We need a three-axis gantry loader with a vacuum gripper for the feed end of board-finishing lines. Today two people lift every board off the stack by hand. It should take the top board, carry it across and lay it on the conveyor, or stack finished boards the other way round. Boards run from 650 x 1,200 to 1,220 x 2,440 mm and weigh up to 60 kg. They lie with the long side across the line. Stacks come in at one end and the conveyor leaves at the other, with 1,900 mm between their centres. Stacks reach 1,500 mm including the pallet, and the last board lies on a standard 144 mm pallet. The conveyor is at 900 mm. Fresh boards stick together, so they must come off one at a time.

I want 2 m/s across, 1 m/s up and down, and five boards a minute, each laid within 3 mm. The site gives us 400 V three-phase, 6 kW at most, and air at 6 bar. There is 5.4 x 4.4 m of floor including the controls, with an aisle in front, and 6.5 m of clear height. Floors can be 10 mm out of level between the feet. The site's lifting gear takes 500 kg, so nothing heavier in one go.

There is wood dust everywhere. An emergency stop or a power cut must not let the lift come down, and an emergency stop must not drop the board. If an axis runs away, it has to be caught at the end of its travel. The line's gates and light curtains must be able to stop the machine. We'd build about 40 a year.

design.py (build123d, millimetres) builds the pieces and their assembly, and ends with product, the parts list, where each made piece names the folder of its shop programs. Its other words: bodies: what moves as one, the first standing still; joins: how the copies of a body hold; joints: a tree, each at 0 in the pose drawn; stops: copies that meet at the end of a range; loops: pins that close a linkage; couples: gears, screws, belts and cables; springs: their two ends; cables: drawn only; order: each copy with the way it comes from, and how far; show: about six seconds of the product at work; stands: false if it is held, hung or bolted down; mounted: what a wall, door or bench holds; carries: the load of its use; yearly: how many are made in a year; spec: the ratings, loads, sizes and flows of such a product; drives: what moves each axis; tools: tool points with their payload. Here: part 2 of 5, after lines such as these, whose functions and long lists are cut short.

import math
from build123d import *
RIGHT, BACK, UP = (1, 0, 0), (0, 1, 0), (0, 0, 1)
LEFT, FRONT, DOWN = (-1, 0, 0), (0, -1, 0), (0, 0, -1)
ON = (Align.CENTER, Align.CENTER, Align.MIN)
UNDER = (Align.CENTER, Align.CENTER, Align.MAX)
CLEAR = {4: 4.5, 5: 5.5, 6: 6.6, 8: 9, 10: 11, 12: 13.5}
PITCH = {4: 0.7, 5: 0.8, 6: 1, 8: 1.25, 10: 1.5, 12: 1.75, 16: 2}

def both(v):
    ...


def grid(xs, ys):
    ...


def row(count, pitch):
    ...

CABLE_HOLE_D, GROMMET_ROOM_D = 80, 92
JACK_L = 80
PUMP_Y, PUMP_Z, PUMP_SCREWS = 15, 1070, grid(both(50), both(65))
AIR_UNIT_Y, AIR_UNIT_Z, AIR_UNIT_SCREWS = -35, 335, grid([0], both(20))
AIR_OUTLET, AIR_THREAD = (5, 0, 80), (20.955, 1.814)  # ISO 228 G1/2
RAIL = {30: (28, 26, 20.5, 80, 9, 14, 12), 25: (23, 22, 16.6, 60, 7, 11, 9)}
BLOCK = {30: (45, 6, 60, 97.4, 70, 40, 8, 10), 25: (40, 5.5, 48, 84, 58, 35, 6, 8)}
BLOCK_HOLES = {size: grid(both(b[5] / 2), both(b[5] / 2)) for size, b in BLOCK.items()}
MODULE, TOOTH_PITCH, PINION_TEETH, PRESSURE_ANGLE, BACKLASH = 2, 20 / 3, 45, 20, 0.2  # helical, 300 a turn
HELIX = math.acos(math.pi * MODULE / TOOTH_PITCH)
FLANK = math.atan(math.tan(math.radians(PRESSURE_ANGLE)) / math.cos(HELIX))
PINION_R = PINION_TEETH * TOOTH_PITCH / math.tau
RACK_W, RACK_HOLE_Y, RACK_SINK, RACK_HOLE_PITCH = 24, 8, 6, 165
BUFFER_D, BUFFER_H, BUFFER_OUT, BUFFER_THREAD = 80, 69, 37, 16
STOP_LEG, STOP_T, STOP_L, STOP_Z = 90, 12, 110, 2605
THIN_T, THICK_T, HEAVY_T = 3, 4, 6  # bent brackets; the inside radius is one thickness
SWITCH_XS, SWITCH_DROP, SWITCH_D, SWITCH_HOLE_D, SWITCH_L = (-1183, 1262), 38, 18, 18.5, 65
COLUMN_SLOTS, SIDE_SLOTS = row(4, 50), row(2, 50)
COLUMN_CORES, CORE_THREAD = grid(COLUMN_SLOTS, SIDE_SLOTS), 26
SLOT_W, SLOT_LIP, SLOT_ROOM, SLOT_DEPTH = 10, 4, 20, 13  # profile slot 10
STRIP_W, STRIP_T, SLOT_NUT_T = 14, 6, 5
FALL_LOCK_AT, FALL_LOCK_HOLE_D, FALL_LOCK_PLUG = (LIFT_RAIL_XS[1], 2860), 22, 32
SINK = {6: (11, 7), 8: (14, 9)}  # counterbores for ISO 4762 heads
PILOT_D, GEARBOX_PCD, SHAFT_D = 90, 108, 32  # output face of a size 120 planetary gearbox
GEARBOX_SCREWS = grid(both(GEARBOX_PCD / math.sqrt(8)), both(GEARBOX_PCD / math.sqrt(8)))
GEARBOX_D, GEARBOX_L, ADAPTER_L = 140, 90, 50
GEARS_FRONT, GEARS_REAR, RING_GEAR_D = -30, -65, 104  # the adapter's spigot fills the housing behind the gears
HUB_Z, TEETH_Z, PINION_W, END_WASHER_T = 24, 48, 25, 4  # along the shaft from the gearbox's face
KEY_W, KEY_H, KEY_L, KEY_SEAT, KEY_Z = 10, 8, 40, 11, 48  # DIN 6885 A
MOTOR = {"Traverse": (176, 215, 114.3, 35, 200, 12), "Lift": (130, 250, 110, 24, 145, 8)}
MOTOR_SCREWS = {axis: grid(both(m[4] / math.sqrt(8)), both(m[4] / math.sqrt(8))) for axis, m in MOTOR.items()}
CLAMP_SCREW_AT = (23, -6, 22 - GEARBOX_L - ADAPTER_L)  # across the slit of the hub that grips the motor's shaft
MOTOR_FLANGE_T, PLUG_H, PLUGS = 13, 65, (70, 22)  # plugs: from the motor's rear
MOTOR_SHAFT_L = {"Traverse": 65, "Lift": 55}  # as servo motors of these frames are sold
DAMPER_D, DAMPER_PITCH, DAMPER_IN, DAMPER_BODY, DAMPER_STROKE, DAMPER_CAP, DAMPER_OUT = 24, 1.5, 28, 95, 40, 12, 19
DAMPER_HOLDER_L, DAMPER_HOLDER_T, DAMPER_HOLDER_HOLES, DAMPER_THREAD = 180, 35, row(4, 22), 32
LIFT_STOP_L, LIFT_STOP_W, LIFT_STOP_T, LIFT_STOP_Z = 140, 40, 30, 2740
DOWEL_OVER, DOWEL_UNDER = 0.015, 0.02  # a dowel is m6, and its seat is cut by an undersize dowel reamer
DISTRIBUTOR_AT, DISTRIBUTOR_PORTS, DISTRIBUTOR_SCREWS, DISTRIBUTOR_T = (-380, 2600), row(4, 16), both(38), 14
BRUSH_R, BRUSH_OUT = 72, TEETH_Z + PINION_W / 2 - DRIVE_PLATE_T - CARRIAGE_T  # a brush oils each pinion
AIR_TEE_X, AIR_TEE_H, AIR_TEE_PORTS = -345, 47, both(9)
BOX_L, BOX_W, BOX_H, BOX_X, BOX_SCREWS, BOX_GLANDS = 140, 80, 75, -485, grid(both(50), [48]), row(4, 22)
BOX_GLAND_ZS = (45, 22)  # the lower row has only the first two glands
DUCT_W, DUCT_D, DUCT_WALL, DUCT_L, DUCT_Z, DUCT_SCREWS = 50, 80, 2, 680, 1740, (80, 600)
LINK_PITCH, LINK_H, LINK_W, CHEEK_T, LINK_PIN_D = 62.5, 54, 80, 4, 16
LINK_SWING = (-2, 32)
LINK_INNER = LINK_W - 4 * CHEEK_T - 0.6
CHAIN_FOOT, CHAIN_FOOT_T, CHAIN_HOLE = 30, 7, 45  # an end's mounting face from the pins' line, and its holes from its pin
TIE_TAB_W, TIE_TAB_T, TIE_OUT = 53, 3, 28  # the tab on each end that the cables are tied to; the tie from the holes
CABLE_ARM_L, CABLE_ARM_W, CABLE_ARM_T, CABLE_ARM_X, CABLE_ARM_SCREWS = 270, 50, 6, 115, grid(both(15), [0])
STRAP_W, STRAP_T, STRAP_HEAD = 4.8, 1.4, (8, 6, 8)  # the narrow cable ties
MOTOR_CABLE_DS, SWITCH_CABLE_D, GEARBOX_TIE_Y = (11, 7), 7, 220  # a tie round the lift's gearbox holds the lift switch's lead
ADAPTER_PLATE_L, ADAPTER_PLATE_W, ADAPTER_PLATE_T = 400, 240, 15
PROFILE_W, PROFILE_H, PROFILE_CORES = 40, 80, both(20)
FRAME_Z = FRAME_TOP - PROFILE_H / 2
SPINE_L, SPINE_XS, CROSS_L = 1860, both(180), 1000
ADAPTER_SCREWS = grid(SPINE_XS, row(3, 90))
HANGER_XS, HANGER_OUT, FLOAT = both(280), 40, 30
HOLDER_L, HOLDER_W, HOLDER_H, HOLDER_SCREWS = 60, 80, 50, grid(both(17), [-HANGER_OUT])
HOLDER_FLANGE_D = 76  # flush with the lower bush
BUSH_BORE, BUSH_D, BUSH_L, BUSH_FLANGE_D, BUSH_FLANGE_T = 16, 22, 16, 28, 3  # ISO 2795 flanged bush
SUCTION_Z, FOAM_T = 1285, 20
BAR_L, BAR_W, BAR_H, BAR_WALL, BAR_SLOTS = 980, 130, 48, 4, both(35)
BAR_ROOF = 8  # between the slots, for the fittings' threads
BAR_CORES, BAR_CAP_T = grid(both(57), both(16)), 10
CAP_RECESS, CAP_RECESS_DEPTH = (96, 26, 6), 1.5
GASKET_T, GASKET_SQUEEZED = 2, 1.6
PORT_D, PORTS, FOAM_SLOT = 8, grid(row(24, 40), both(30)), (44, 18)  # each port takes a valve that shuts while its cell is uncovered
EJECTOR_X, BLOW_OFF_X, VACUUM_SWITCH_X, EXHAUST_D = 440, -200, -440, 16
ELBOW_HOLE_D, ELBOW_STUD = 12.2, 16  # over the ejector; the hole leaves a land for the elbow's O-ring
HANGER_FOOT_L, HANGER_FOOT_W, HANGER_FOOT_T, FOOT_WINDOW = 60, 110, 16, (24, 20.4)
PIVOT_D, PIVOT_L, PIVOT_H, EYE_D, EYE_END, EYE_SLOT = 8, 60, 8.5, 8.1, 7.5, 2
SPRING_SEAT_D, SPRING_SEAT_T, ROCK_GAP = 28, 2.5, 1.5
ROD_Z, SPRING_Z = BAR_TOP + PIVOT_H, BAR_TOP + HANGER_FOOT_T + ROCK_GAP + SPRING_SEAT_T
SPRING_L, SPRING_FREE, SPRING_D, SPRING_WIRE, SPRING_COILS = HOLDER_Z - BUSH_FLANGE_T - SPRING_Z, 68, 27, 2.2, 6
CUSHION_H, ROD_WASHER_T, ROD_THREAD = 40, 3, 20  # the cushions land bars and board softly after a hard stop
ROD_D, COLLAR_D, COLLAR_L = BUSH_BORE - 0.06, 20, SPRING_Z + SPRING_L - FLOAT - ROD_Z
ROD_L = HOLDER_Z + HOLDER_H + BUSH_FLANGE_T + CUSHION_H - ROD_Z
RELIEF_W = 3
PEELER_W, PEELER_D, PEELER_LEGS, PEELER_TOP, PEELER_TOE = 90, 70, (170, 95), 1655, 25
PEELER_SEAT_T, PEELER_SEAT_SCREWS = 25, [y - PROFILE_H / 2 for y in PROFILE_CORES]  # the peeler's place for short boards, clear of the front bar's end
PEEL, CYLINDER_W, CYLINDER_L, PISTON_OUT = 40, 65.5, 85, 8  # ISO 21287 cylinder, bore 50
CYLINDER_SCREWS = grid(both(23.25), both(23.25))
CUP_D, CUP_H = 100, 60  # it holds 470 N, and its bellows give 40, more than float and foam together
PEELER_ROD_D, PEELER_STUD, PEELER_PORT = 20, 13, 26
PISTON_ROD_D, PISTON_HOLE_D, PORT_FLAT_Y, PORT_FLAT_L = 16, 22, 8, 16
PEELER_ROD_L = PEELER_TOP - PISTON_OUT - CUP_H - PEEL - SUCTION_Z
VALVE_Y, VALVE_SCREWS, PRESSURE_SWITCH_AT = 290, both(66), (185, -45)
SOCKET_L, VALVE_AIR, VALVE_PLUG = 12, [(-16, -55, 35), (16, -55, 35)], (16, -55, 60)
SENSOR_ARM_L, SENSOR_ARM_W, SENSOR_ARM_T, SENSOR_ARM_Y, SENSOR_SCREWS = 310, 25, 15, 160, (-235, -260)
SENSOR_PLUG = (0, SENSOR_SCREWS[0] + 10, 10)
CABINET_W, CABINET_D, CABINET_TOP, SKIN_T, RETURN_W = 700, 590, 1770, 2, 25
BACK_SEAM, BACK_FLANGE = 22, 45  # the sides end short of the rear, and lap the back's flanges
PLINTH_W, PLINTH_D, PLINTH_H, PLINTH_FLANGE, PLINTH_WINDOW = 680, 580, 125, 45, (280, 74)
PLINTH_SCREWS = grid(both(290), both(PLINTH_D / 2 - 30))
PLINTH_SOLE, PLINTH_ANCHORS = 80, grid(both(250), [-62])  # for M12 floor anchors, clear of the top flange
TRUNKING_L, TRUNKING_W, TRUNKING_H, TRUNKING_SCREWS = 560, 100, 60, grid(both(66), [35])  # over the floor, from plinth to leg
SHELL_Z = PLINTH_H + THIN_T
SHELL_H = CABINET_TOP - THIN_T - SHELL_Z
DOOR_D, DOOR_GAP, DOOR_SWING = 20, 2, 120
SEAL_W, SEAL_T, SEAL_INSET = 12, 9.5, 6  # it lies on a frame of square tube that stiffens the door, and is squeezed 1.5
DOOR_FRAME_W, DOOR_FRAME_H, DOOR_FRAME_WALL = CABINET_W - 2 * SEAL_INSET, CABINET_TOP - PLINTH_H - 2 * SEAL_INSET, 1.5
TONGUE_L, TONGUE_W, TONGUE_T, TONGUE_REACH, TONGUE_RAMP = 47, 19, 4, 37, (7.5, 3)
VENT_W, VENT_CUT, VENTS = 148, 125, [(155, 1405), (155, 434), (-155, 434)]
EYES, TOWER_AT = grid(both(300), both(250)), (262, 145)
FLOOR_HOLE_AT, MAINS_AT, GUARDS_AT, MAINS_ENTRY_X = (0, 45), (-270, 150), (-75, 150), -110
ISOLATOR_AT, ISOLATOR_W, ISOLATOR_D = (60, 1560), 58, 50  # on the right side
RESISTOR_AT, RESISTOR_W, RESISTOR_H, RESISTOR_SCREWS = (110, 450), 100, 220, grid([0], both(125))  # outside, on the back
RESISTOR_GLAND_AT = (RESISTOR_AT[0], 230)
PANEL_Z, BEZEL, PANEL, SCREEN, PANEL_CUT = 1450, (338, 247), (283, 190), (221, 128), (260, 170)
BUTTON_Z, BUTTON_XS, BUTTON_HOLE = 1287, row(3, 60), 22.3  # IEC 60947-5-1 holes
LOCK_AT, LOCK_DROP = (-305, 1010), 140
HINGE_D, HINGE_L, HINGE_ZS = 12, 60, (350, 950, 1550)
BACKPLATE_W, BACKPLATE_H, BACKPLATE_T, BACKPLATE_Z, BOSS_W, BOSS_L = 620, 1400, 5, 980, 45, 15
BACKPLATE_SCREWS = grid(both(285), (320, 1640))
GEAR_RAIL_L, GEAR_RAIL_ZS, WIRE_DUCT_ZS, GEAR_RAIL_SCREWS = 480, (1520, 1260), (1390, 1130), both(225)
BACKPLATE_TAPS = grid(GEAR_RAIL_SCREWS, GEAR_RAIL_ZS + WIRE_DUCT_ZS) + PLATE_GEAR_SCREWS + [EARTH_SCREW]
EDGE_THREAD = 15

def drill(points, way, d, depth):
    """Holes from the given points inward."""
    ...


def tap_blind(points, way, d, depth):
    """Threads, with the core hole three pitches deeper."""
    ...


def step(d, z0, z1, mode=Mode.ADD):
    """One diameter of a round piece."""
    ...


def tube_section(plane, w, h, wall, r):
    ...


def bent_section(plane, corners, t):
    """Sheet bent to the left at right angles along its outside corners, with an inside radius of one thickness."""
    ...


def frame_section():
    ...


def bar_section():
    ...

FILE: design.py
def make_damper_holder():
    with BuildPart() as holder:
        Box(DAMPER_HOLDER_L, LIFT_STOP_W, DAMPER_HOLDER_T, align=ON)
        with Locations(*[(x, 0, DAMPER_HOLDER_T) for x in DAMPER_HOLDER_HOLES]):
            CounterBoreHole(CLEAR[8] / 2, SINK[8][0] / 2, SINK[8][1])
        for s in both(1):
            end = [(s * DAMPER_HOLDER_L / 2, 0, DAMPER_OUT)]
            drill(end, (-s, 0, 0), DAMPER_D, DAMPER_THREAD)
            drill(end, (-s, 0, 0), DAMPER_D - DAMPER_PITCH, DAMPER_THREAD + 3 * DAMPER_PITCH)
    return holder.part


def make_column_duct():
    with BuildPart() as duct:
        extrude(tube_section(Plane.XY, DUCT_W, DUCT_D, DUCT_WALL, DUCT_WALL + 1), amount=DUCT_L)
        drill([(DUCT_W / 2, SIDE_SLOTS[1], z) for z in DUCT_SCREWS], LEFT, CLEAR[8], DUCT_WALL)
        drill([(-DUCT_W / 2, SIDE_SLOTS[1], z) for z in DUCT_SCREWS], RIGHT, SINK[8][0], DUCT_WALL)  # for screw and key
    return duct.part


# ================================================================ made pieces: gripper
def make_adapter_plate():
    with BuildPart() as plate:
        with BuildSketch():
            RectangleRounded(ADAPTER_PLATE_L + 10, ADAPTER_PLATE_W, 10)
        extrude(amount=ADAPTER_PLATE_T)
        drill(COLUMN_CORES, UP, CLEAR[12], ADAPTER_PLATE_T)
        drill(ADAPTER_SCREWS, UP, CLEAR[8], ADAPTER_PLATE_T)
        drill([PRESSURE_SWITCH_AT], UP, 8, ADAPTER_PLATE_T)
    return plate.part


def make_spine():
    with BuildPart() as spine:
        extrude(frame_section(), amount=SPINE_L / 2, both=True)
        for s in both(1):
            drill([(0, y, s * SPINE_L / 2) for y in PROFILE_CORES], (0, 0, -s), 8, CORE_THREAD)
    return spine.part


def make_end_profile():
    with BuildPart() as profile:
        extrude(frame_section(), amount=CROSS_L / 2, both=True)
        drill([(-PROFILE_W / 2, y, z) for y, z in grid(PROFILE_CORES, SPINE_XS)], RIGHT, CLEAR[8], PROFILE_W)
        drill([(0, y, -CROSS_L / 2) for y in PROFILE_CORES], UP, 8, CORE_THREAD)
    return profile.part


def make_hanger_beam():
    with BuildPart() as beam:
        extrude(frame_section(), amount=CROSS_L / 2, both=True)
        drill([(0, -PROFILE_H / 2, z) for z in SPINE_XS], BACK, CLEAR[8], PROFILE_H)
        drill([(0, y, -CROSS_L / 2) for y in PROFILE_CORES], UP, 8, CORE_THREAD)
    return beam.part


def make_hanger_holder():
    with BuildPart() as holder:
        with Locations((0, -HANGER_OUT / 2)):
            Box(HOLDER_L, HOLDER_W, HOLDER_H, align=ON)
        Hole(BUSH_D / 2)  # H7 for the bushes
        chamfer(holder.edges().filter_by(GeomType.CIRCLE), 0.5)
        drill(HOLDER_SCREWS, UP, CLEAR[8], HOLDER_H)
    return holder.part


def make_hanger_flange():
    with BuildPart() as flange:
        with BuildSketch():
            Circle(HOLDER_FLANGE_D / 2)
            with Locations((0, -HANGER_OUT / 2)):
                RectangleRounded(HOLDER_L, HOLDER_W, 3)
            Circle(BUSH_FLANGE_D / 2 + 1, mode=Mode.SUBTRACT)
        extrude(amount=BUSH_FLANGE_T)
        drill(HOLDER_SCREWS, UP, CLEAR[8], BUSH_FLANGE_T)
    return flange.part


def stud_profile(d, shoulder, length, way):
    """Radius and height along a threaded stud, from its shoulder through the relief to its chamfered tip."""
    root, tip = d / 2 - 0.7 * PITCH[d], shoulder + way * length
    return [(root, shoulder), (root, shoulder + way * RELIEF_W), (d / 2, shoulder + way * RELIEF_W), (d / 2, tip - way), (d / 2 - 1, tip), (0, tip)]


def make_hanger_rod():  # the eye is the origin
    with BuildPart() as rod:
        step(COLLAR_D, -EYE_END, COLLAR_L)
        step(SPRING_SEAT_D, SPRING_Z - ROD_Z - SPRING_SEAT_T, SPRING_Z - ROD_Z)
        step(ROD_D, COLLAR_L, ROD_L)
        chamfer(rod.edges().sort_by(Axis.Z)[-1], 0.5)
        tap_blind([(0, 0, ROD_L)], DOWN, 8, ROD_THREAD)
        drill([(0, COLLAR_D / 2, 0)], FRONT, EYE_D, COLLAR_D)
    return rod.part


def make_slotted_hanger_rod():
    with BuildPart() as rod:
        add(make_hanger_rod())
        with BuildSketch(Plane.XZ):
            SlotCenterToCenter(EYE_SLOT, EYE_D)
        extrude(amount=COLLAR_D / 2, both=True, mode=Mode.SUBTRACT)
    return rod.part


def make_hanger_foot():
    with BuildPart() as foot:
        with BuildSketch():
            RectangleRounded(HANGER_FOOT_L, HANGER_FOOT_W, 12)
            SlotOverall(*FOOT_WINDOW, mode=Mode.SUBTRACT)
        extrude(amount=HANGER_FOOT_T)
        drill([(0, HANGER_FOOT_W / 2, PIVOT_H)], FRONT, PIVOT_D - DOWEL_UNDER, HANGER_FOOT_W)
        drill(grid([0], BAR_SLOTS), UP, CLEAR[8], HANGER_FOOT_T)
    return foot.part


def make_hanger_spring():
    with BuildPart() as spring:
        Cylinder(SPRING_D / 2, SPRING_L, align=ON)
        Hole(SPRING_D / 2 - SPRING_WIRE)
    return spring.part


def make_suction_bar():
    with BuildPart() as bar:
        extrude(bar_section(), amount=BAR_L / 2, both=True)
        drill([(y, -BAR_H / 2, x) for x, y in PORTS], BACK, PORT_D, BAR_WALL)
        for x, d in ((EJECTOR_X, ELBOW_HOLE_D), (BLOW_OFF_X, 12), (VACUUM_SWITCH_X, 5)):
            drill([(0, BAR_H / 2, x)], FRONT, d, BAR_ROOF)
        for s in both(1):
            drill([(x, y, s * BAR_L / 2) for x, y in BAR_CORES], (0, 0, -s), 5, EDGE_THREAD)
    return bar.part


def cap_blank():
    with BuildPart() as cap:
        with BuildSketch():
            RectangleRounded(BAR_W, BAR_H, 3)
        extrude(amount=BAR_CAP_T)
        drill(BAR_CORES, UP, CLEAR[5], BAR_CAP_T)
    return cap.part


def make_bar_cap():
    with BuildPart() as cap:
        add(cap_blank())
        with BuildSketch(Plane.XY.offset(BAR_CAP_T)):
            RectangleRounded(*CAP_RECESS)
        extrude(amount=-CAP_RECESS_DEPTH, mode=Mode.SUBTRACT)
    return cap.part


def make_exhaust_cap():
    with BuildPart() as cap:
        add(cap_blank())
        Hole(EXHAUST_D / 2 + 0.25)
    return cap.part


def make_cap_gasket():  # it is also stretched round the ejector's exhaust
    with BuildPart() as gasket:
        with BuildSketch():
            RectangleRounded(BAR_W, BAR_H, 3)
            Circle(0.9 * EXHAUST_D / 2, mode=Mode.SUBTRACT)
        extrude(amount=GASKET_T)
        drill(BAR_CORES, UP, CLEAR[5], GASKET_T)
    return gasket.part


def make_foam_pad():
    with BuildPart() as foam:
        with BuildSketch():
            RectangleRounded(BAR_L + 2 * BAR_CAP_T, BAR_W, 3)
            with Locations(*PORTS):
                SlotOverall(*FOAM_SLOT, rotation=90, mode=Mode.SUBTRACT)
        extrude(amount=FOAM_T)
    return foam.part


def make_peeler_bracket():
    half = PEELER_W / 2
    with BuildPart() as bracket:
        extrude(bent_section(Plane.XZ, [(half, -PEELER_LEGS[1]), (half, 0), (-half, 0), (-half, -PEELER_LEGS[0])], HEAVY_T), amount=PEELER_D / 2, both=True)
        chamfer(bracket.edges().filter_by(Axis.X).group_by(Axis.Z)[0].sort_by(Axis.Y)[-1], PEELER_TOE)
        drill([(0, 0)], DOWN, PISTON_HOLE_D, HEAVY_T)
        drill(CYLINDER_SCREWS, DOWN, CLEAR[8], HEAVY_T)
        drill([(half, 0, FRAME_Z + z - PEELER_TOP) for z in PROFILE_CORES], LEFT, CLEAR[8], HEAVY_T)
        drill([(-half, 0, FRAME_Z + z - PEELER_TOP) for z in PROFILE_CORES], RIGHT, SINK[8][0], HEAVY_T)  # for screw and key
    return bracket.part


def make_peeler_rod():
    with BuildPart() as rod:
        with BuildSketch(Plane.XZ):
            Polygon((0, 0), (PEELER_ROD_D / 2, 0), (PEELER_ROD_D / 2, PEELER_ROD_L), *stud_profile(10, PEELER_ROD_L, PEELER_STUD, 1), align=None)
        revolve(axis=Axis.Z)
        drill([(0, 0)], UP, 8, EDGE_THREAD)
        drill([(0, 0)], UP, 8 - PITCH[8], PEELER_PORT + 6)
        with Locations((0, PORT_FLAT_Y + PEELER_ROD_D / 2, PEELER_PORT)):  # the elbow seals on this flat
            Box(PEELER_ROD_D, PEELER_ROD_D, PORT_FLAT_L, mode=Mode.SUBTRACT)
        drill([(0, PORT_FLAT_Y, PEELER_PORT)], FRONT, 5, PORT_FLAT_Y)  # vacuum port
    return rod.part


def make_peeler_seat():  # its lower half is screwed to the hanger beam, its upper half takes the peeler's bracket
    with BuildPart() as seat:
        Box(PROFILE_W, 2 * PROFILE_H, PEELER_SEAT_T, align=ON)
        drill(grid([0], PEELER_SEAT_SCREWS), UP, CLEAR[8], PEELER_SEAT_T)
        drill(grid([0], [y + PROFILE_H for y in PEELER_SEAT_SCREWS]), UP, 8, PEELER_SEAT_T)
    return seat.part


def make_sensor_arm():
    with BuildPart() as arm:
        with Locations((0, PROFILE_H / 2 - SENSOR_ARM_L / 2)):
            Box(SENSOR_ARM_W, SENSOR_ARM_L, SENSOR_ARM_T, align=ON)
        drill(grid([0], PROFILE_CORES), UP, CLEAR[8], SENSOR_ARM_T)
        drill(grid([0], SENSOR_SCREWS), UP, CLEAR[5], SENSOR_ARM_T)
    return arm.part


# ================================================================ made pieces: cabinet
def make_plinth_channel():
    length = PLINTH_W - 2 * THIN_T
    with BuildPart() as channel:
        extrude(bent_section(Plane.YZ, [(-PLINTH_SOLE, 0), (0, 0), (0, PLINTH_H), (-PLINTH_FLANGE, PLINTH_H)], THIN_T), amount=length / 2, both=True)
        with BuildSketch(Plane.XZ):
            with Locations((0, PLINTH_H / 2)):
                RectangleRounded(*PLINTH_WINDOW, 5)
        extrude(amount=THIN_T, mode=Mode.SUBTRACT)
        drill([(x, y - PLINTH_D / 2, PLINTH_H) for x, y in PLINTH_SCREWS if y > 0], DOWN, CLEAR[8], THIN_T)
        drill(PLINTH_ANCHORS, UP, CLEAR[12], THIN_T)
    return channel.part


def make_plinth_side():
    with BuildPart() as side:
        with BuildSketch():
            RectangleRounded(PLINTH_D, PLINTH_H, 2)
        extrude(amount=THIN_T)
    return side.part


def make_plinth_entry_side():
    with BuildPart() as side:
        add(make_plinth_side())
        with Locations((FLOOR_HOLE_AT[1], -PLINTH_H / 2)):
            Box(TRUNKING_W, 2 * TRUNKING_H, THIN_T, align=ON, mode=Mode.SUBTRACT)
        drill([(FLOOR_HOLE_AT[1] + y, z - PLINTH_H / 2) for y, z in TRUNKING_SCREWS], UP, CLEAR[8], THIN_T)
    return side.part


def make_cabinet_back():
    x, y = CABINET_W / 2 - SKIN_T, CABINET_D / 2
    with BuildPart() as back:
        extrude(bent_section(Plane.XY, [(x, y - BACK_FLANGE), (x, y), (-x, y), (-x, y - BACK_FLANGE)], SKIN_T), amount=SHELL_H, dir=UP)
        drill([(RESISTOR_AT[0] + u, y, RESISTOR_AT[1] + v - SHELL_Z) for u, v in RESISTOR_SCREWS], FRONT, CLEAR[8], SKIN_T)
        drill([(RESISTOR_GLAND_AT[0], y, RESISTOR_GLAND_AT[1] - SHELL_Z)], FRONT, BUTTON_HOLE, SKIN_T)
    return back.part


def make_cabinet_left_side():
    x, y = CABINET_W / 2, CABINET_D / 2
    with BuildPart() as side:
        extrude(bent_section(Plane.XY, [(-x, y - BACK_SEAM), (-x, -y), (RETURN_W - x, -y)], SKIN_T), amount=SHELL_H, dir=UP)
        with BuildSketch(Plane.YZ.offset(-x)):
            with Locations(*[(v, z - SHELL_Z) for v, z in VENTS]):
                Rectangle(VENT_CUT, VENT_CUT)
        extrude(amount=SKIN_T, mode=Mode.SUBTRACT)
    return side.part


def make_cabinet_right_side():
    x, y = CABINET_W / 2, CABINET_D / 2
    with BuildPart() as side:
        extrude(bent_section(Plane.XY, [(x - RETURN_W, -y), (x, -y), (x, y - BACK_SEAM)], SKIN_T), amount=SHELL_H, dir=UP)
        drill([(x, ISOLATOR_AT[0], ISOLATOR_AT[1] - SHELL_Z)], LEFT, BUTTON_HOLE, SKIN_T)
    return side.part


def make_cabinet_floor():
    with BuildPart() as floor:
        with BuildSketch():
            RectangleRounded(CABINET_W, CABINET_D, 2 * SKIN_T)
        extrude(amount=THIN_T)
        drill(PLINTH_SCREWS, UP, CLEAR[8], THIN_T)
        drill([FLOOR_HOLE_AT], UP, CABLE_HOLE_D, THIN_T)
        drill([MAINS_AT, GUARDS_AT], UP, BUTTON_HOLE, THIN_T)
    return floor.part


def make_cabinet_roof():
    with BuildPart() as roof:
        with BuildSketch():
            RectangleRounded(CABINET_W, CABINET_D, 2 * SKIN_T)
        extrude(amount=THIN_T)
        drill(EYES, UP, CLEAR[10], THIN_T)
        drill([TOWER_AT], UP, BUTTON_HOLE, THIN_T)
    return roof.part


def make_cabinet_sill():  # with the sides' returns, the two frame the opening for the door's seal
    with BuildPart() as sill:
        Box(CABINET_W - 2 * RETURN_W, RETURN_W, SKIN_T, align=ON)
    return sill.part


def make_cabinet_door():
    x, relief = CABINET_W / 2, 3 * SKIN_T
    middle, height = (PLINTH_H + CABINET_TOP) / 2, CABINET_TOP - PLINTH_H
    with BuildPart() as door:
        extrude(bent_section(Plane.XZ.offset(-middle), [(x, -DOOR_D), (x, 0), (-x, 0), (-x, -DOOR_D)], SKIN_T), amount=height / 2 - relief, both=True)
        extrude(bent_section(Plane.YZ, [(CABINET_TOP, -DOOR_D), (CABINET_TOP, 0), (PLINTH_H, 0), (PLINTH_H, -DOOR_D)], SKIN_T), amount=x - relief, both=True)
        with Locations((0, PANEL_Z)):
            Box(*PANEL_CUT, SKIN_T, align=UNDER, mode=Mode.SUBTRACT)
        drill(grid(BUTTON_XS, [BUTTON_Z]) + [LOCK_AT], DOWN, BUTTON_HOLE, SKIN_T)
        drill([(LOCK_AT[0], LOCK_AT[1] - LOCK_DROP)], DOWN, CLEAR[5], SKIN_T)
    return door.part


def door_tube(length):
    with BuildPart() as tube:
        extrude(tube_section(Plane.YZ, SEAL_W, SEAL_W, DOOR_FRAME_WALL, 2), amount=length / 2, both=True)
    return tube.part


def make_door_stile():
    return door_tube(DOOR_FRAME_H)


def make_door_rail():
    return door_tube(DOOR_FRAME_W - 2 * SEAL_W)


def make_panel_bezel():
    with BuildPart() as bezel:
        with BuildSketch():
            RectangleRounded(*BEZEL, 6)
            Rectangle(*PANEL_CUT, mode=Mode.SUBTRACT)
        extrude(amount=THICK_T)
    return bezel.part


def make_backplate():
    with BuildPart() as plate:
        with BuildSketch():
            with Locations((0, BACKPLATE_Z)):
                RectangleRounded(BACKPLATE_W, BACKPLATE_H, 5)
        extrude(amount=BACKPLATE_T)
        drill(BACKPLATE_SCREWS, UP, CLEAR[8], BACKPLATE_T)
        drill(BACKPLATE_TAPS, UP, 5, BACKPLATE_T)
    return plate.part


def make_backplate_boss():  # two more take the earth screws of shell and door
    with BuildPart() as boss:
        Box(BOSS_W, BOSS_W, BOSS_L, align=ON)
        Hole(8 / 2)
    return boss.part


# ================================================================ bought pieces: fasteners
def make_cap_screw(d, length):  # ISO 4762
    head, key = {5: (8.5, 4), 6: (10, 5), 8: (13, 6), 10: (16, 8), 12: (18, 10)}[d]
    with BuildPart() as screw:
        step(d, -length, 0)
        step(head, 0, d)
        with BuildSketch(Plane.XY.offset(d)):
            RegularPolygon(key / 2, 6, major_radius=False)
        extrude(amount=-d / 2, mode=Mode.SUBTRACT)
    return screw.part


def make_nut(d, flats, height):
    with BuildPart() as nut:
        with BuildSketch():
            RegularPolygon(flats / 2, 6, major_radius=False)
            Circle(d / 2, mode=Mode.SUBTRACT)
        extrude(amount=height)
    return nut.part


def make_lock_nut(d, flats, hexagon, height):  # ISO 7040
    with BuildPart() as nut:
        add(make_nut(d, flats, hexagon))
        step(flats - 1, 0, height)
        Hole(d / 2)
    return nut.part


def make_jack_screw():  # ISO 4017 M16
    with BuildPart() as screw:
        add(make_nut(16, 24, 10))
        step(16, -JACK_L, 10)
    return screw.part


def make_ring(bore, d, height):
    with BuildPart() as ring:
        step(d, 0, height)
        if bore:
            Hole(bore / 2)
    return ring.part


def make_slot_nut():  # the profile's face is z = 0
    with BuildPart() as nut:
        with Locations((0, 0, -SLOT_LIP)):
            Box(20, 16, SLOT_NUT_T, align=UNDER)
            Box(20, SLOT_W - 0.4, SLOT_LIP - 1, align=ON)
        Hole(8 / 2)
    return nut.part


def make_eye_bolt():  # DIN 580 M10
    with BuildPart() as eye:
        step(10, -17, 0)
        step(25, 0, 8)
        with Locations((0, 0, 26)):
            Torus(17.5, 5, rotation=(90, 0, 0))
    return eye.part


def make_traverse_buffer():
    with BuildPart() as buffer:
        step(BUFFER_D, 0, BUFFER_H)
        fillet(buffer.edges().filter_by(GeomType.CIRCLE), 14)
        step(30, 16, BUFFER_H, Mode.SUBTRACT)
        step(BUFFER_THREAD, -STOP_T - 4, 0)
    return buffer.part


def make_lift_buffer():  # the holder's end is z = 0; the plunger moves only in an overrun, and is drawn as one with the body
    with BuildPart() as damper:
        step(DAMPER_D, -DAMPER_IN, DAMPER_BODY)
        step(8, DAMPER_BODY, DAMPER_BODY + DAMPER_STROKE)
        step(18, DAMPER_BODY + DAMPER_STROKE, DAMPER_BODY + DAMPER_STROKE + DAMPER_CAP)
    return damper.part


def make_dowel(d, length):  # ISO 8734
    with BuildPart() as pin:
        step(d + DOWEL_OVER, 0, length)
        chamfer(pin.edges().filter_by(GeomType.CIRCLE), 0.8)
    return pin.part


def make_grommet(hole, wall):
    with BuildPart() as grommet:
        step(hole, -wall, 0)
        step(hole + 8, 0, 2)
        step(hole + 1.2, -wall - 2, -wall)
        Hole(hole / 2 - 2)
    return grommet.part


def make_split_gland(wall, holes):
    with BuildPart() as gland:
        add(make_grommet(CABLE_HOLE_D, wall))
        step(CABLE_HOLE_D + 8, 0, 20)
        for place, d in holes:
            drill([place], UP, d, 20)
    return gland.part


def make_floor_trunking():  # its flange is z = 0, the floor y = 0
    with BuildPart() as trunking:
        with Locations((0, TRUNKING_H / 2)):
            Box(TRUNKING_W + 60, TRUNKING_H, THIN_T, align=ON)
            Box(TRUNKING_W, TRUNKING_H, TRUNKING_L, align=ON)
        with Locations((0, TRUNKING_H - 6)):  # the lid
            Box(TRUNKING_W + 3, 12, TRUNKING_L, align=ON)
        with Locations((0, TRUNKING_H / 2)):
            Box(TRUNKING_W - 4, TRUNKING_H - 4, TRUNKING_L, align=ON, mode=Mode.SUBTRACT)
        drill(TRUNKING_SCREWS, UP, CLEAR[8], THIN_T)
    return trunking.part


def make_edge_trim(wall):  # the edge lies along x
    with BuildPart() as trim:
        with Locations((0, 0, 2)):
            Box(66, wall + 4, 12, align=UNDER)
        fillet(trim.edges().filter_by(Axis.X).group_by(Axis.Z)[-1], 2)
        Box(66, wall, 12, align=UNDER, mode=Mode.SUBTRACT)
    return trim.part


def make_bush():
    with BuildPart() as bush:
        step(BUSH_D, BUSH_FLANGE_T - BUSH_L, 0)
        step(BUSH_FLANGE_D, 0, BUSH_FLANGE_T)
        Hole(BUSH_BORE / 2)
    return bush.part


# ================================================================ bought pieces: guides and drives
def rail_section(size, play=0):
    w, h, waist = RAIL[size][:3]
    w, waist = w / 2 + play, waist / 2 + play
    half = [(w, 0), (w, 0.45 * h), (waist, 0.58 * h), (waist, 0.68 * h), (w, 0.8 * h), (w, 0.95 * h + play), (w - 0.05 * h, h + play)]
    with BuildSketch(Plane.YZ) as section:
        Polygon(*half, *[(-y, z) for y, z in half[::-1]], align=None)
    return section.sketch


def make_rail(size, length, holes):
    _, height, _, _, hole, head, sink = RAIL[size]
    with BuildPart() as rail:
        extrude(rail_section(size), amount=length / 2, both=True)
        chamfer(rail.faces().filter_by(Axis.X).edges(), 0.8)  # lead-in for the blocks
        with Locations(*[(x, 0, height) for x in holes]):
            CounterBoreHole(hole / 2, head / 2, sink, height)
    return rail.part


def make_block(size):
    height, gap, width, length, steel, _, thread, depth = BLOCK[size]
    with BuildPart() as block:
        with Locations((0, 0, gap)):
            Box(steel, width, height - gap, align=ON)
            Box(length, width - 2, height - gap - 2, align=ON)  # ball returns and wipers
        extrude(rail_section(size, 0.1), amount=length, both=True, mode=Mode.SUBTRACT)
        drill([(x, y, height) for x, y in BLOCK_HOLES[size]], DOWN, thread, depth)
    return block.part


def make_fall_lock():  # springs press its jaws on the rail until 24 V lifts them
    height, gap, width, length = BLOCK[25][:4]
    with BuildPart() as lock:
        add(make_block(25))
        with Locations((-length / 2, 0, gap)):
            Box(length, width, height - gap - 1, align=ON)
        extrude(rail_section(25, 0.1), amount=length, both=True, mode=Mode.SUBTRACT)
        drill([(x, y, height) for x, y in BLOCK_HOLES[25]], DOWN, *BLOCK[25][6:])
        step(12, height, height + FALL_LOCK_PLUG)
    return lock.part


def make_rack(length, holes):
    """The screws lie on y = 0, the seat on z = 0; a gap lies at x = 0 there."""
    top = RACK_W - RACK_HOLE_Y
    gap, reach = TOOTH_PITCH / 4 + BACKLASH / 4, round(length / TOOTH_PITCH / 2) + 3
    wide, narrow = gap + MODULE * math.tan(FLANK), gap - 1.25 * MODULE * math.tan(FLANK)
    root = top - 2.25 * MODULE
    teeth = [(k * TOOTH_PITCH + x, y) for k in range(reach, -reach - 1, -1) for x, y in ((wide, top), (narrow, root), (-narrow, root), (-wide, top))]
    outline = Face(Wire.make_polygon([(teeth[-1][0], -RACK_HOLE_Y), (teeth[0][0], -RACK_HOLE_Y), *teeth]))
    with BuildPart() as rack:
        extrude(outline, amount=RACK_W / math.cos(HELIX), dir=(math.sin(HELIX), 0, math.cos(HELIX)))
        Box(length, 3 * RACK_W, 3 * RACK_W, mode=Mode.INTERSECT)
        with Locations(*[(x, 0, RACK_W) for x in holes]):
            CounterBoreHole(CLEAR[6] / 2, SINK[6][0] / 2, RACK_SINK, RACK_W)
    return rack.part


def make_pinion():
    """Halfway up the teeth, one of them points to -y."""
    base, twist = PINION_R * math.cos(FLANK), PINION_W * math.tan(HELIX) / PINION_R
    radii = (PINION_R - 1.25 * MODULE, PINION_R - MODULE / 2, PINION_R, PINION_R + MODULE)

    def flank(tooth, side):
        middle = tooth * math.tau / PINION_TEETH - math.pi / 2 - twist / 2
        half = [(TOOTH_PITCH - BACKLASH) / 4 / PINION_R + math.tan(FLANK) - FLANK - math.tan(math.acos(base / r)) + math.acos(base / r) for r in radii]
        return [Vector(r * math.cos(middle + side * a), r * math.sin(middle + side * a), TEETH_Z) for r, a in zip(radii, half)]

    edges = []
    for k in range(PINION_TEETH):
        rise, fall = flank(k, -1), flank(k, 1)[::-1]
        edges += [Edge.make_spline(rise), Edge.make_line(rise[-1], fall[0]), Edge.make_spline(fall), Edge.make_line(fall[-1], flank(k + 1, -1)[0])]
    with BuildPart() as pinion:
        add(Solid.extrude_linear_with_rotation(Face(Wire(edges)), (0, 0, TEETH_Z), (0, 0, PINION_W), math.degrees(twist)))
        step(55, HUB_Z, TEETH_Z)
        Hole(SHAFT_D / 2)
        with Locations((0, KEY_SEAT + KEY_H / 2, HUB_Z)):
            Box(KEY_W, KEY_H + 0.6, TEETH_Z + PINION_W, align=ON, mode=Mode.SUBTRACT)
    return pinion.part


def make_key():
    with BuildPart() as key:
        with BuildSketch(Plane.XZ.offset(-KEY_SEAT)):
            with Locations((0, KEY_Z)):
                SlotOverall(KEY_L, KEY_W, rotation=90)
        extrude(amount=-KEY_H)
    return key.part

def make_gearbox_housing():
    with BuildPart() as housing:
        step(GEARBOX_D, -GEARBOX_L, 0)
        step(PILOT_D - 0.03, 0, 10)
        chamfer(housing.edges().sort_by(Axis.Z)[-1], 1)
        step(RING_GEAR_D, -GEARBOX_L, GEARS_FRONT, Mode.SUBTRACT)
        Hole(45.06 / 2)  # taper roller bearings and lip seal
        drill(GEARBOX_SCREWS, DOWN, 8, 16)
    return housing.part


def make_gearbox_output():
    end = TEETH_Z + PINION_W - 0.5
    with BuildPart() as output:
        step(RING_GEAR_D - 2, GEARS_REAR + 4, GEARS_FRONT - 0.1)  # carrier with its planets
        step(45, GEARS_FRONT - 0.1, HUB_Z)
        step(50, 10.1, 14)
        step(SHAFT_D, HUB_Z, end)
        chamfer(output.edges().sort_by(Axis.Z)[-1], 1)
        step(25, GEARS_REAR, GEARS_FRONT - 6, Mode.SUBTRACT)
        add(make_key(), mode=Mode.SUBTRACT)
        drill([(0, 0, end)], DOWN, 10, 24)
    return output.part


def make_gearbox_adapter(axis):
    flange, _, pilot, _, _, screw = MOTOR[axis]
    face = -GEARBOX_L - ADAPTER_L
    with BuildPart() as adapter:
        with BuildSketch(Plane.XY.offset(face)):
            RectangleRounded(flange, flange, 14)
        extrude(amount=MOTOR_FLANGE_T)
        step(flange - 6, face, -GEARBOX_L)
        step(RING_GEAR_D - 0.04, -GEARBOX_L, GEARS_REAR)
        step(pilot + 0.03, face, face + 4, Mode.SUBTRACT)
        step(68, face, GEARS_REAR - 5, Mode.SUBTRACT)
        drill([CLAMP_SCREW_AT], FRONT, 12, flange)  # for the clamp screw's key
        Hole(30.06 / 2)
        drill([(x, y, face) for x, y in MOTOR_SCREWS[axis]], UP, screw, MOTOR_FLANGE_T)
    return adapter.part


def make_gearbox_input(axis):
    face = -GEARBOX_L - ADAPTER_L
    with BuildPart() as sun:
        step(64, face + 8, GEARS_REAR - 5.1)  # clamping hub
        step(30, GEARS_REAR - 5.1, GEARS_REAR + 0.1)
        step(36, GEARS_REAR + 0.1, GEARS_REAR + 3)
        step(24, GEARS_REAR + 3, GEARS_FRONT - 7)  # sun gear
        step(MOTOR[axis][3], face, face + MOTOR_SHAFT_L[axis] + 1, Mode.SUBTRACT)
        with Locations((20, 0, face)):
            Box(40, 1.5, 36, align=ON, mode=Mode.SUBTRACT)
        drill([CLAMP_SCREW_AT], FRONT, SINK[6][0], 30)
        drill([CLAMP_SCREW_AT], BACK, CLEAR[6], 6)
        drill([CLAMP_SCREW_AT], BACK, 6, 40)
    return sun.part


def make_motor_case(axis):
    """The flange's face is z = 0, the plugs point to +y."""
    flange, length, pilot, shaft, _, screw = MOTOR[axis]
    with BuildPart() as case:
        with BuildSketch():
            RectangleRounded(flange, flange, 14)
        extrude(amount=-length)
        with BuildSketch(Plane.XY.offset(-MOTOR_FLANGE_T)):  # the corners are open for screws and key
            with Locations(*grid(both(flange / 2), both(flange / 2))):
                RectangleRounded(0.38 * flange, 0.38 * flange, 14)
        extrude(amount=-length, mode=Mode.SUBTRACT)
        with BuildSketch(Plane.XY.offset(-35)):  # the stator lies a little under the end shields
            Rectangle(flange + 2, flange + 2)
            Rectangle(flange - 6, flange - 6, mode=Mode.SUBTRACT)
        extrude(amount=130 - length, mode=Mode.SUBTRACT)
        step(0.6 * flange, -length - 35, -length)  # encoder cap
        fillet(case.edges().sort_by(Axis.Z)[0], 6)
        step(pilot, 0, 3)
        for back, d in zip(PLUGS, (40, 28)):
            with Locations(Plane((0, flange / 2 - 3, back - length), z_dir=BACK)):
                Box(d + 2, d + 2, 12, align=ON)
                Cylinder(d / 2, PLUG_H - 15, align=ON)
                Cylinder(d / 3, PLUG_H + 3, align=ON)
        step(0.5 * flange + 1, 85 - length, -30, Mode.SUBTRACT)  # stator bore
        step(0.6 * flange + 1, 30 - length, 45 - length, Mode.SUBTRACT)  # room for the brake
        step(42, -length - 20, -length - 5, Mode.SUBTRACT)
        step(shaft + 0.06, -length - 5, 3, Mode.SUBTRACT)
        drill(MOTOR_SCREWS[axis], DOWN, CLEAR[screw], MOTOR_FLANGE_T)
    return case.part


def make_motor_rotor(axis):
    flange, length, _, shaft, _, _ = MOTOR[axis]
    with BuildPart() as rotor:
        step(shaft, -length - 12, MOTOR_SHAFT_L[axis])
        chamfer(rotor.edges().sort_by(Axis.Z)[-1], 1)
        step(0.5 * flange, 85.1 - length, -30.1)  # magnets
        step(40, -length - 14, -length - 12)  # encoder disc
        step(0.6 * flange, 30.5 - length, 44.5 - length)  # brake disc
    return rotor.part


def chain_cheeks(pinned):
    """Half of a link's side plates: the inner pair with pins and stop pegs, or the outer pair with their holes and slots."""
    x, out, peg_r = (LINK_PITCH, LINK_INNER / 2, 17) if pinned else (0, LINK_W / 2 - CHEEK_T, 17)
    with BuildPart() as cheeks:
        with BuildSketch(Plane.XZ.offset(out)):
            with Locations((x, 0)):
                Circle(LINK_H / 2)
            with Locations((x / 2 + LINK_PITCH / 4, 0)):
                Rectangle(LINK_PITCH / 2, LINK_H)
            if not pinned:
                Circle(LINK_PIN_D / 2 + 0.1, mode=Mode.SUBTRACT)
                SlotArc(Edge.make_circle(peg_r, start_angle=LINK_SWING[0], end_angle=LINK_SWING[1]), 6.2, mode=Mode.SUBTRACT)
        extrude(amount=CHEEK_T)
        with BuildSketch(Plane.XZ.offset(LINK_INNER / 2)):
            with Locations((LINK_PITCH / 2, 0)):
                Rectangle(7, LINK_H)
            if pinned:
                with Locations((x, 0)):
                    Circle(LINK_PIN_D / 2)
                with Locations((x + peg_r, 0)):
                    Circle(3)
        extrude(amount=(LINK_W - LINK_INNER) / 2)
        mirror(about=Plane.XZ)
    return cheeks.part


def make_chain_link():
    with BuildPart() as link:
        add([chain_cheeks(False), chain_cheeks(True)])
        with Locations(*[(LINK_PITCH / 2, 0, z) for z in both((LINK_H - CHEEK_T) / 2)]):
            Box(7, LINK_INNER, CHEEK_T)
            Box(28, LINK_INNER - 1, CHEEK_T)
    return link.part


def make_chain_end(pinned):
    x = LINK_PITCH - CHAIN_HOLE if pinned else CHAIN_HOLE
    with BuildPart() as end:
        add(chain_cheeks(pinned))
        with Locations((x, 0, CHAIN_FOOT)):
            Box(32, LINK_W, CHAIN_FOOT_T, align=UNDER)
        with Locations((x + (-1 if pinned else 1) * (TIE_OUT - 4), 0, CHAIN_FOOT - CHAIN_FOOT_T)):
            Box(24, TIE_TAB_W, TIE_TAB_T, align=ON)
        drill([(x, y, CHAIN_FOOT) for y in SIDE_SLOTS], DOWN, CLEAR[8], CHAIN_FOOT_T)
    return end.part


def make_cable_tie():
    top, reach, strap = CHAIN_FOOT - CHAIN_FOOT_T + TIE_TAB_T, 14.5, 1.5
    with BuildPart() as tie:
        with Locations((0, 0, (top - reach) / 2)):
            Box(7.6, TIE_TAB_W + 2 * strap, top + reach + 2 * strap)
            fillet(tie.edges().filter_by(Axis.X), strap)
            Box(7.6, TIE_TAB_W, top + reach, mode=Mode.SUBTRACT)
        with Locations((0, TIE_TAB_W / 2 + 4, 0)):
            Box(12, 8, 10)
    return tie.part


def narrow_tie(bundle, head):
    """A tie drawn tight round a bundle's section."""
    with BuildPart() as tie:
        with BuildSketch():
            add(bundle)
            offset(amount=STRAP_T)
            add(bundle, mode=Mode.SUBTRACT)
        extrude(amount=STRAP_W / 2, both=True)
        with Locations(head):
            Box(*STRAP_HEAD, align=(Align.CENTER, Align.MAX, Align.CENTER))
    return tie.part


def make_arm_cable_tie():  # the arm's underside is y = 0
    half = [(CABLE_ARM_W / 2, 0), (CABLE_ARM_W / 2, CABLE_ARM_T), (sum(MOTOR_CABLE_DS) / 2, CABLE_ARM_T + max(MOTOR_CABLE_DS))]
    with BuildSketch() as bundle:
        Polygon(*half, *[(-x, y) for x, y in half[::-1]], align=None)
    return narrow_tie(bundle.sketch, Location((0, -STRAP_T / 2)))


def make_gearbox_cable_tie():  # the lead lies toward -y
    r = GEARBOX_D / 2
    low = r + SWITCH_CABLE_D + 1
    lean = math.acos(r / low)
    with BuildSketch() as bundle:
        Circle(r)
        Polygon((0, -low), (r * math.sin(lean), -r * math.cos(lean)), (0, 0), (-r * math.sin(lean), -r * math.cos(lean)), align=None)
    return narrow_tie(bundle.sketch, Location((0, r + STRAP_T / 2, 0), 180))


# ================================================================ bought pieces: sensors, oil and air
def socket(place, way, d):
    """A keyed plug in its socket, or a push-in fitting."""
    with Locations(Plane(place, z_dir=way)):
        Cylinder(d / 2, SOCKET_L, align=ON)


def make_proximity_switch():  # the sensing face is z = 0
    with BuildPart() as switch:
        step(SWITCH_D, -SWITCH_L + 8, 0)
        step(12, -SWITCH_L, 0)  # M12 plug
    return switch.part


def make_junction_box():
    with BuildPart() as box:
        with BuildSketch():
            RectangleRounded(BOX_L, BOX_W, 6)
        extrude(amount=BOX_H)
        extrude(tube_section(Plane.XY.offset(BOX_H - 16), BOX_L + 2, BOX_W + 2, 2, 7), amount=1, mode=Mode.SUBTRACT)  # the lid's seam
        with Locations(*BOX_SCREWS):
            Box(22, 20, THICK_T, align=ON)
        drill(BOX_SCREWS, UP, CLEAR[8], THICK_T)
        glands = grid(BOX_GLANDS, BOX_GLAND_ZS[:1]) + grid(BOX_GLANDS[:2], BOX_GLAND_ZS[1:])
        with Locations(Plane((-BOX_L / 2, 15, BOX_GLAND_ZS[0]), z_dir=LEFT), *[Plane((x, BOX_W / 2, z), z_dir=BACK) for x, z in glands]):
            Cylinder(9, 15, align=ON)  # glands
    return box.part


def make_oil_distributor(ports, screws):
    with BuildPart() as block:
        Box(16, 2 * screws[1] + 16, DISTRIBUTOR_T, align=ON)
        with Locations(*[(0, y, DISTRIBUTOR_T) for y in ports]):
            Cylinder(4.5, 10, align=ON)
        drill(grid([0], screws), UP, CLEAR[6], DISTRIBUTOR_T)
    return block.part


def make_oil_brush():  # the bristles point to +x
    with BuildPart() as brush:
        step(8, -12, 0)
        Box(12, 12, BRUSH_OUT + 8, align=ON)
        with Locations(Plane((0, 0, BRUSH_OUT), x_dir=UP, z_dir=RIGHT)):
            Box(PINION_W - 3, 6, BRUSH_R - PINION_R - MODULE - 0.2, align=ON)
        socket((0, 0, BRUSH_OUT), LEFT, 9)
    return brush.part


def make_oil_pump():
    with BuildPart() as pump:
        with BuildSketch():
            RectangleRounded(120, 150, 8)
        extrude(amount=THICK_T)
        Box(84, 140, 75, align=ON)
        fillet(pump.edges().group_by(Axis.Z)[-1], 12)
        with Locations((-20, -60, 70)):
            Box(24, 30, 30, align=ON)
        with Locations(Plane((-20, -60, 90), z_dir=(0, 1, 0.2))):  # lever and grip
            Cylinder(6, 110, align=ON)
            with Locations((0, 0, 105)):
                Cylinder(12, 45, align=ON)
        with Locations(Plane((42, -45, 35), z_dir=RIGHT), Plane((0, 70, 38), z_dir=BACK)):  # outlet and filler
            Cylinder(12, 12, align=ON)
        with BuildSketch(Plane.XY.offset(75)):  # sight glass
            with Locations((12, 10)):
                SlotOverall(70, 16, rotation=90)
        extrude(amount=-2, mode=Mode.SUBTRACT)
        drill(PUMP_SCREWS, UP, CLEAR[6], THICK_T)
    return pump.part


def make_air_unit():
    """Regulator head on its wall bracket; y is up, the air runs along x."""
    with BuildPart() as unit:
        Box(40, 64, THICK_T, align=ON)
        with Locations((-18, 0)):
            Box(THICK_T, 50, 60, align=ON)
        with Locations((-45, 0, 80)):
            Box(58, 52, 58)
            Cylinder(13, 100, rotation=(0, 90, 0))  # G1/2 ports
            Cylinder(20, 48, align=ON)  # gauge
        with Locations(Plane((-45, 26, 80), z_dir=BACK)):
            Cylinder(13, 20, align=ON)
            with Locations((0, 0, 18)):
                Cylinder(18, 24, align=ON)
        drill([(-45, -26, 80)], BACK, 42, 10)
        drill([AIR_OUTLET], LEFT, AIR_THREAD[0], 14)
        drill(AIR_UNIT_SCREWS, UP, CLEAR[6], THICK_T)
    return unit.part


def make_air_bowl():
    with BuildPart() as bowl:
        step(50, 0, 88)
        fillet(bowl.edges().sort_by(Axis.Z)[-1], 10)
        step(12, 88, 100)
        step(42, -10, 0)
        step(36, -10, 80, Mode.SUBTRACT)
    return bowl.part


def make_air_shut_off():  # it joins the regulator's outlet at x = 0
    with BuildPart() as valve:
        with Locations((18, 0)):
            Box(36, 44, 44)
        socket((0, 0, 0), LEFT, AIR_THREAD[0])
        socket((36, 0, 0), RIGHT, 18)
        with Locations(Plane((18, 22, 0), x_dir=RIGHT, z_dir=BACK)):
            Cylinder(15, 8, align=ON)
            Box(30, 8, 26, align=ON)
        drill([(18, 40, -4)], UP, 8, 8)  # for a padlock
    return valve.part


def make_air_tee():
    with BuildPart() as tee:
        step(8, -12, 0)
        step(14, 0, AIR_TEE_H)
        with Locations((0, 0, AIR_TEE_H)):
            Box(20, 36, 20)
        socket((0, 18, AIR_TEE_H), BACK, 18)
        for y in AIR_TEE_PORTS:
            socket((-10, y, AIR_TEE_H), LEFT, 16)
    return tee.part


def make_valve_unit():
    with BuildPart() as unit:
        Box(50, 110, 75, align=ON)
        with Locations(*[(0, y, 75) for y in row(3, 26)]):
            Box(50, 2, 25, align=UNDER, mode=Mode.SUBTRACT)
        Box(30, 152, THIN_T, align=ON)
        for inlet in VALVE_AIR:
            socket(inlet, FRONT, 16)
        socket(VALVE_PLUG, FRONT, 14)
        drill(grid([0], VALVE_SCREWS), UP, CLEAR[8], THIN_T)
    return unit.part


def make_stud_sensor(width, height, thread, stud):
    with BuildPart() as sensor:
        with BuildSketch():
            RectangleRounded(width, width, 3)
        extrude(amount=height)
        step(thread, -stud, 0)
    return sensor.part


def make_pressure_switch():
    with BuildPart() as switch:
        add(make_stud_sensor(32, 75, 8, 9))
        socket((0, 16, 40), BACK, 9)
        socket((-16, 0, 25), LEFT, 11)
    return switch.part


def make_board_sensor():
    with BuildPart() as sensor:
        with Locations((0, sum(SENSOR_SCREWS) / 2)):
            Box(42, 45, 20, align=ON)
        socket(SENSOR_PLUG, BACK, 9)
        drill(grid([0], SENSOR_SCREWS), UP, 5, 13)
    return sensor.part


def make_ejector():  # its inlet is the origin
    drop = BAR_H / 2 - BAR_ROOF
    with BuildPart() as ejector:
        Box(30, 44, BAR_H - BAR_ROOF - BAR_WALL - 0.5, align=UNDER)  # it slides in on the bar's floor, between the slots' ribs
        with Locations(Plane((0, 0, -drop), z_dir=LEFT)):
            Cylinder(13, 130, align=ON)
        with Locations(Plane((0, 0, -drop), z_dir=RIGHT)):
            Cylinder(EXHAUST_D / 2, BAR_L / 2 - EJECTOR_X + BAR_CAP_T, align=ON)
            Cylinder(5, 240, mode=Mode.SUBTRACT)
        drill([(0, 0)], DOWN, 12, 10)
        drill([(0, 0)], DOWN, 4, drop)
        drill([(-100, 0, -drop)], DOWN, 8, drop)  # suction port
    return ejector.part


def make_port_valve():  # the rush of air through an open cell lifts its ball on to the seat; the ball is left out
    with BuildPart() as valve:
        step(PORT_D, -10, 0)
        step(PORT_D + 3, 0, 1.5)
        step(PORT_D + 0.7, -BAR_WALL - 1, -BAR_WALL)  # barb
        Hole(3 / 2)
    return valve.part


def make_elbow(thread, stud, tube):
    """Push-in elbow; its mouth points to +x."""
    with BuildPart() as elbow:
        step(thread, -stud, 0)
        with BuildSketch():
            RegularPolygon(thread / 2 + 2.5, 6, major_radius=False)
        extrude(amount=5)
        step(tube + 6, 0, 3 * tube + 4)
        with Locations(Plane((0, 0, 2.5 * tube), z_dir=RIGHT)):
            Cylinder(tube / 2 + 2.5, 3 * tube, align=ON)
            Cylinder(tube / 4, 3 * tube, align=ON, mode=Mode.SUBTRACT)
        step(tube * 0.6, -stud, 3 * tube, Mode.SUBTRACT)
    return elbow.part


def make_cylinder_body():  # the rod's end of the body is z = 0
    with BuildPart() as body:
        with BuildSketch():
            RectangleRounded(CYLINDER_W, CYLINDER_W, 7)
            with Locations(*grid(both(9), both(CYLINDER_W / 2))):  # sensor grooves
                Rectangle(5, 8, mode=Mode.SUBTRACT)
        extrude(amount=CYLINDER_L)
        step(50, 16, 30 + PEEL, Mode.SUBTRACT)
        step(PISTON_ROD_D + 0.06, 0, 16, Mode.SUBTRACT)
        drill(CYLINDER_SCREWS, UP, 8, 17)
        with Locations(*[Plane((-CYLINDER_W / 2, 0, z), z_dir=LEFT) for z in (14, CYLINDER_L - 14)]):
            Cylinder(6, 14, align=ON)
    return body.part


def make_cylinder_piston():
    with BuildPart() as piston:
        step(49.94, 16 + PEEL, 30 + PEEL)
        step(PISTON_ROD_D, -PISTON_OUT, 16 + PEEL)
        drill([(0, 0, -PISTON_OUT)], UP, 10, 16)
    return piston.part


def make_peeler_cup():
    r = CUP_D / 2
    with BuildPart() as cup:
        with BuildSketch(Plane.XZ):
            Polygon((2, 10), (2, -14), (r - 22, -14), (r - 7, -24), (r - 22, -39), (r - 3, -CUP_H), (r, -CUP_H), (r - 17, -39), (r - 2, -24), (r - 20, -9),
                    (9, -9), (9, 0), (4, 0), (4, 10), align=None)
        revolve(axis=Axis.Z)
    return cup.part


# ================================================================ bought pieces: cabinet
def make_vent(depth):
    with BuildPart() as vent:
        with BuildSketch():
            RectangleRounded(VENT_W, VENT_W, 5)
        extrude(amount=7)
        with Locations(*[(x, y, 7) for x, y in grid(both(32), row(10, 12))]):  # louvres, with the filter mat behind
            Box(58, 7, 8, align=UNDER, mode=Mode.SUBTRACT)
        Box(VENT_CUT - 0.4, VENT_CUT - 0.4, depth, align=UNDER)
        with Locations((0, 0, -SKIN_T)):
            Box(VENT_CUT + 1, 20, 2, align=UNDER)  # catches
        Box(VENT_CUT - 4, VENT_CUT - 4, depth, align=UNDER, mode=Mode.SUBTRACT)
    return vent.part


def make_door_seal():  # a hollow section that takes 40 N a metre at this squeeze; drawn solid
    with BuildPart() as seal:
        with BuildSketch():
            Rectangle(DOOR_FRAME_W, DOOR_FRAME_H)
            Rectangle(DOOR_FRAME_W - 2 * SEAL_W, DOOR_FRAME_H - 2 * SEAL_W, mode=Mode.SUBTRACT)
        extrude(amount=-SEAL_T)
    return seal.part


def make_touch_panel():
    with BuildPart() as panel:
        with BuildSketch():
            RectangleRounded(*PANEL, 6)
        extrude(amount=7)
        with Locations((0, 4, 7)):
            Box(SCREEN[0] + 2.5, SCREEN[1] + 2.5, 2, align=UNDER, mode=Mode.SUBTRACT)
        Box(PANEL_CUT[0] - 0.4, PANEL_CUT[1] - 0.4, 38, align=UNDER)
        with Locations(*[(x, 0, -THICK_T - SKIN_T) for x in both(80)]):
            Box(16, PANEL_CUT[1] + 1, 3, align=UNDER)  # spring clips
    return panel.part


def make_screen():
    with BuildPart() as glass:
        Box(*SCREEN, 1.5, align=ON)
    return glass.part


def make_button_body(height):
    """A control for a 22 mm hole, with its collar on z = 0."""
    with BuildPart() as body:
        step(29.5, 0, height)
        fillet(body.edges().sort_by(Axis.Z)[-1], height / 4)
        step(22, -16, 0)
        step(20, -47, 0)
    return body.part


def make_key_switch():
    with BuildPart() as switch:
        add(make_button_body(12))
        with Locations((0, 0, 22)):
            Cylinder(12, 2.5, rotation=(0, 90, 0))
    return switch.part


def make_stop_head():
    with BuildPart() as head:
        step(40, 9, 26)
        fillet(head.edges().sort_by(Axis.Z)[-1], 7)
        step(20, 0, 9)
    return head.part


def make_gland():
    with BuildPart() as gland:
        add(make_nut(13, 27, 18))
        step(22, -12, 24)
        Hole(13 / 2)
    return gland.part


def make_tower_stem():
    with BuildPart() as stem:
        with BuildSketch(Plane.XZ):
            Polygon((0, -16), (11, -16), (11, 0), (25, 0), (25, 20), (30, 40), (30, 70), (16, 100), (11, 105), (11, 400), (19, 410), (19, 430), (30, 435), (30, 445), (0, 445), align=None)
        revolve(axis=Axis.Z)
    return stem.part


def make_tower_tier(height):
    with BuildPart() as tier:
        step(60, 0, height)
        chamfer(tier.edges().filter_by(GeomType.CIRCLE), 1.5)
    return tier.part


def make_door_lock():
    with BuildPart() as lock:
        with BuildSketch():
            with Locations((0, -64)):
                RectangleRounded(36, 204, 8)
        extrude(amount=10)
        step(22, -16, 0)
        Hole(10.1 / 2)
        drill([(0, -LOCK_DROP)], UP, 5, 9.5)
    return lock.part


def make_door_handle():
    behind = -DOOR_D - DOOR_GAP - SKIN_T
    with BuildPart() as handle:
        with BuildSketch(Plane.XY.offset(10.1)):
            with Locations((0, -74)):
                RectangleRounded(22, 170, 8)
        extrude(amount=12)
        with Locations((0, -LOCK_DROP, 22.1)):  # key cylinder
            Cylinder(8, 3)
            Box(2, 9, 8, mode=Mode.SUBTRACT)
        step(10, behind, 10.1)
        step(16, behind, -16.1)
        with Locations((0, 0, behind)):
            Box(8, 8, TONGUE_T - 0.2, align=UNDER)
        drill([(0, 0, behind - TONGUE_T)], UP, 6, 12)
    return handle.part


def make_door_tongue():  # its ramps run up behind the side's return and draw the door on to its seal
    run, rise = TONGUE_RAMP
    with BuildPart() as tongue:
        with BuildSketch():
            with Locations((TONGUE_L / 2 - TONGUE_REACH, 0)):
                SlotOverall(TONGUE_L, TONGUE_W)
            Rectangle(8.1, 8.1, mode=Mode.SUBTRACT)
        extrude(amount=-TONGUE_T)
        with BuildSketch(Plane.YZ.offset(-10)):
            Polygon((TONGUE_W / 2, 0), (TONGUE_W / 2 - run, 0), (TONGUE_W / 2, -rise), align=None)
            mirror(about=Plane.YZ)
        extrude(amount=TONGUE_REACH, dir=LEFT, mode=Mode.SUBTRACT)
        with BuildSketch(Plane.XZ):
            Polygon((-TONGUE_REACH, 0), (-TONGUE_REACH, -rise), (run - TONGUE_REACH, 0), align=None)
        extrude(amount=TONGUE_W, both=True, mode=Mode.SUBTRACT)
    return tongue.part


def make_isolator_handle():
    with BuildPart() as handle:
        with BuildSketch():
            RectangleRounded(64, 64, 5)
        extrude(amount=6)
        step(52, 6, 16)
        Box(12, 56, 34, align=ON)
        drill([(-6, 16, 25)], RIGHT, 8, 12)  # for a padlock
        step(22, -16, 0)
    return handle.part


def make_isolator():
    with BuildPart() as body:
        Box(ISOLATOR_W, ISOLATOR_W, ISOLATOR_D, align=ON)
        step(22, 0, 18, Mode.SUBTRACT)
    return body.part


def make_braking_resistor():
    with BuildPart() as resistor:
        Box(RESISTOR_W, RESISTOR_H, RESISTOR_W, align=ON)
        Box(RESISTOR_W, RESISTOR_H + 60, THIN_T, align=ON)
        with Locations(*[(x, 0, 8) for x in row(8, 11)]):  # cooling channels
            Box(6, RESISTOR_H, 50, align=ON, mode=Mode.SUBTRACT)
        drill(RESISTOR_SCREWS, UP, CLEAR[8], THIN_T)
    return resistor.part


def make_hinge_half(pinned):
    """Half of a weld-on hinge, with the leaf that is welded; the pinned half lies below."""
    s, leaf = (-1, 32) if pinned else (1, 15)
    with BuildPart() as half:
        step(HINGE_D, 0, s * HINGE_L)
        with Locations((-4, -s * (2 + leaf / 2), s * HINGE_L / 2)):
            Box(6, leaf, HINGE_L)
        if pinned:
            step(7, 0, 25)
            with Locations(Rot(0, 0, DOOR_SWING) * Pos(-4, -10, -HINGE_L / 2)):  # the stop that the door's edge meets
                Box(6, 16, HINGE_L)
        else:
            step(7.1, 0, 27, Mode.SUBTRACT)
    return half.part


def make_gear_rail():  # EN 60715, 35 x 7.5
    half = [(13.5, 0), (13.5, 6.5), (17.5, 6.5), (17.5, 7.5), (12.5, 7.5), (12.5, 1)]
    with BuildPart() as rail:
        with BuildSketch(Plane.YZ):
            Polygon(*half, *[(-y, z) for y, z in half[::-1]], align=None)
        extrude(amount=GEAR_RAIL_L / 2, both=True)
        drill(grid(GEAR_RAIL_SCREWS, [0]), UP, CLEAR[5], 1)
    return rail.part
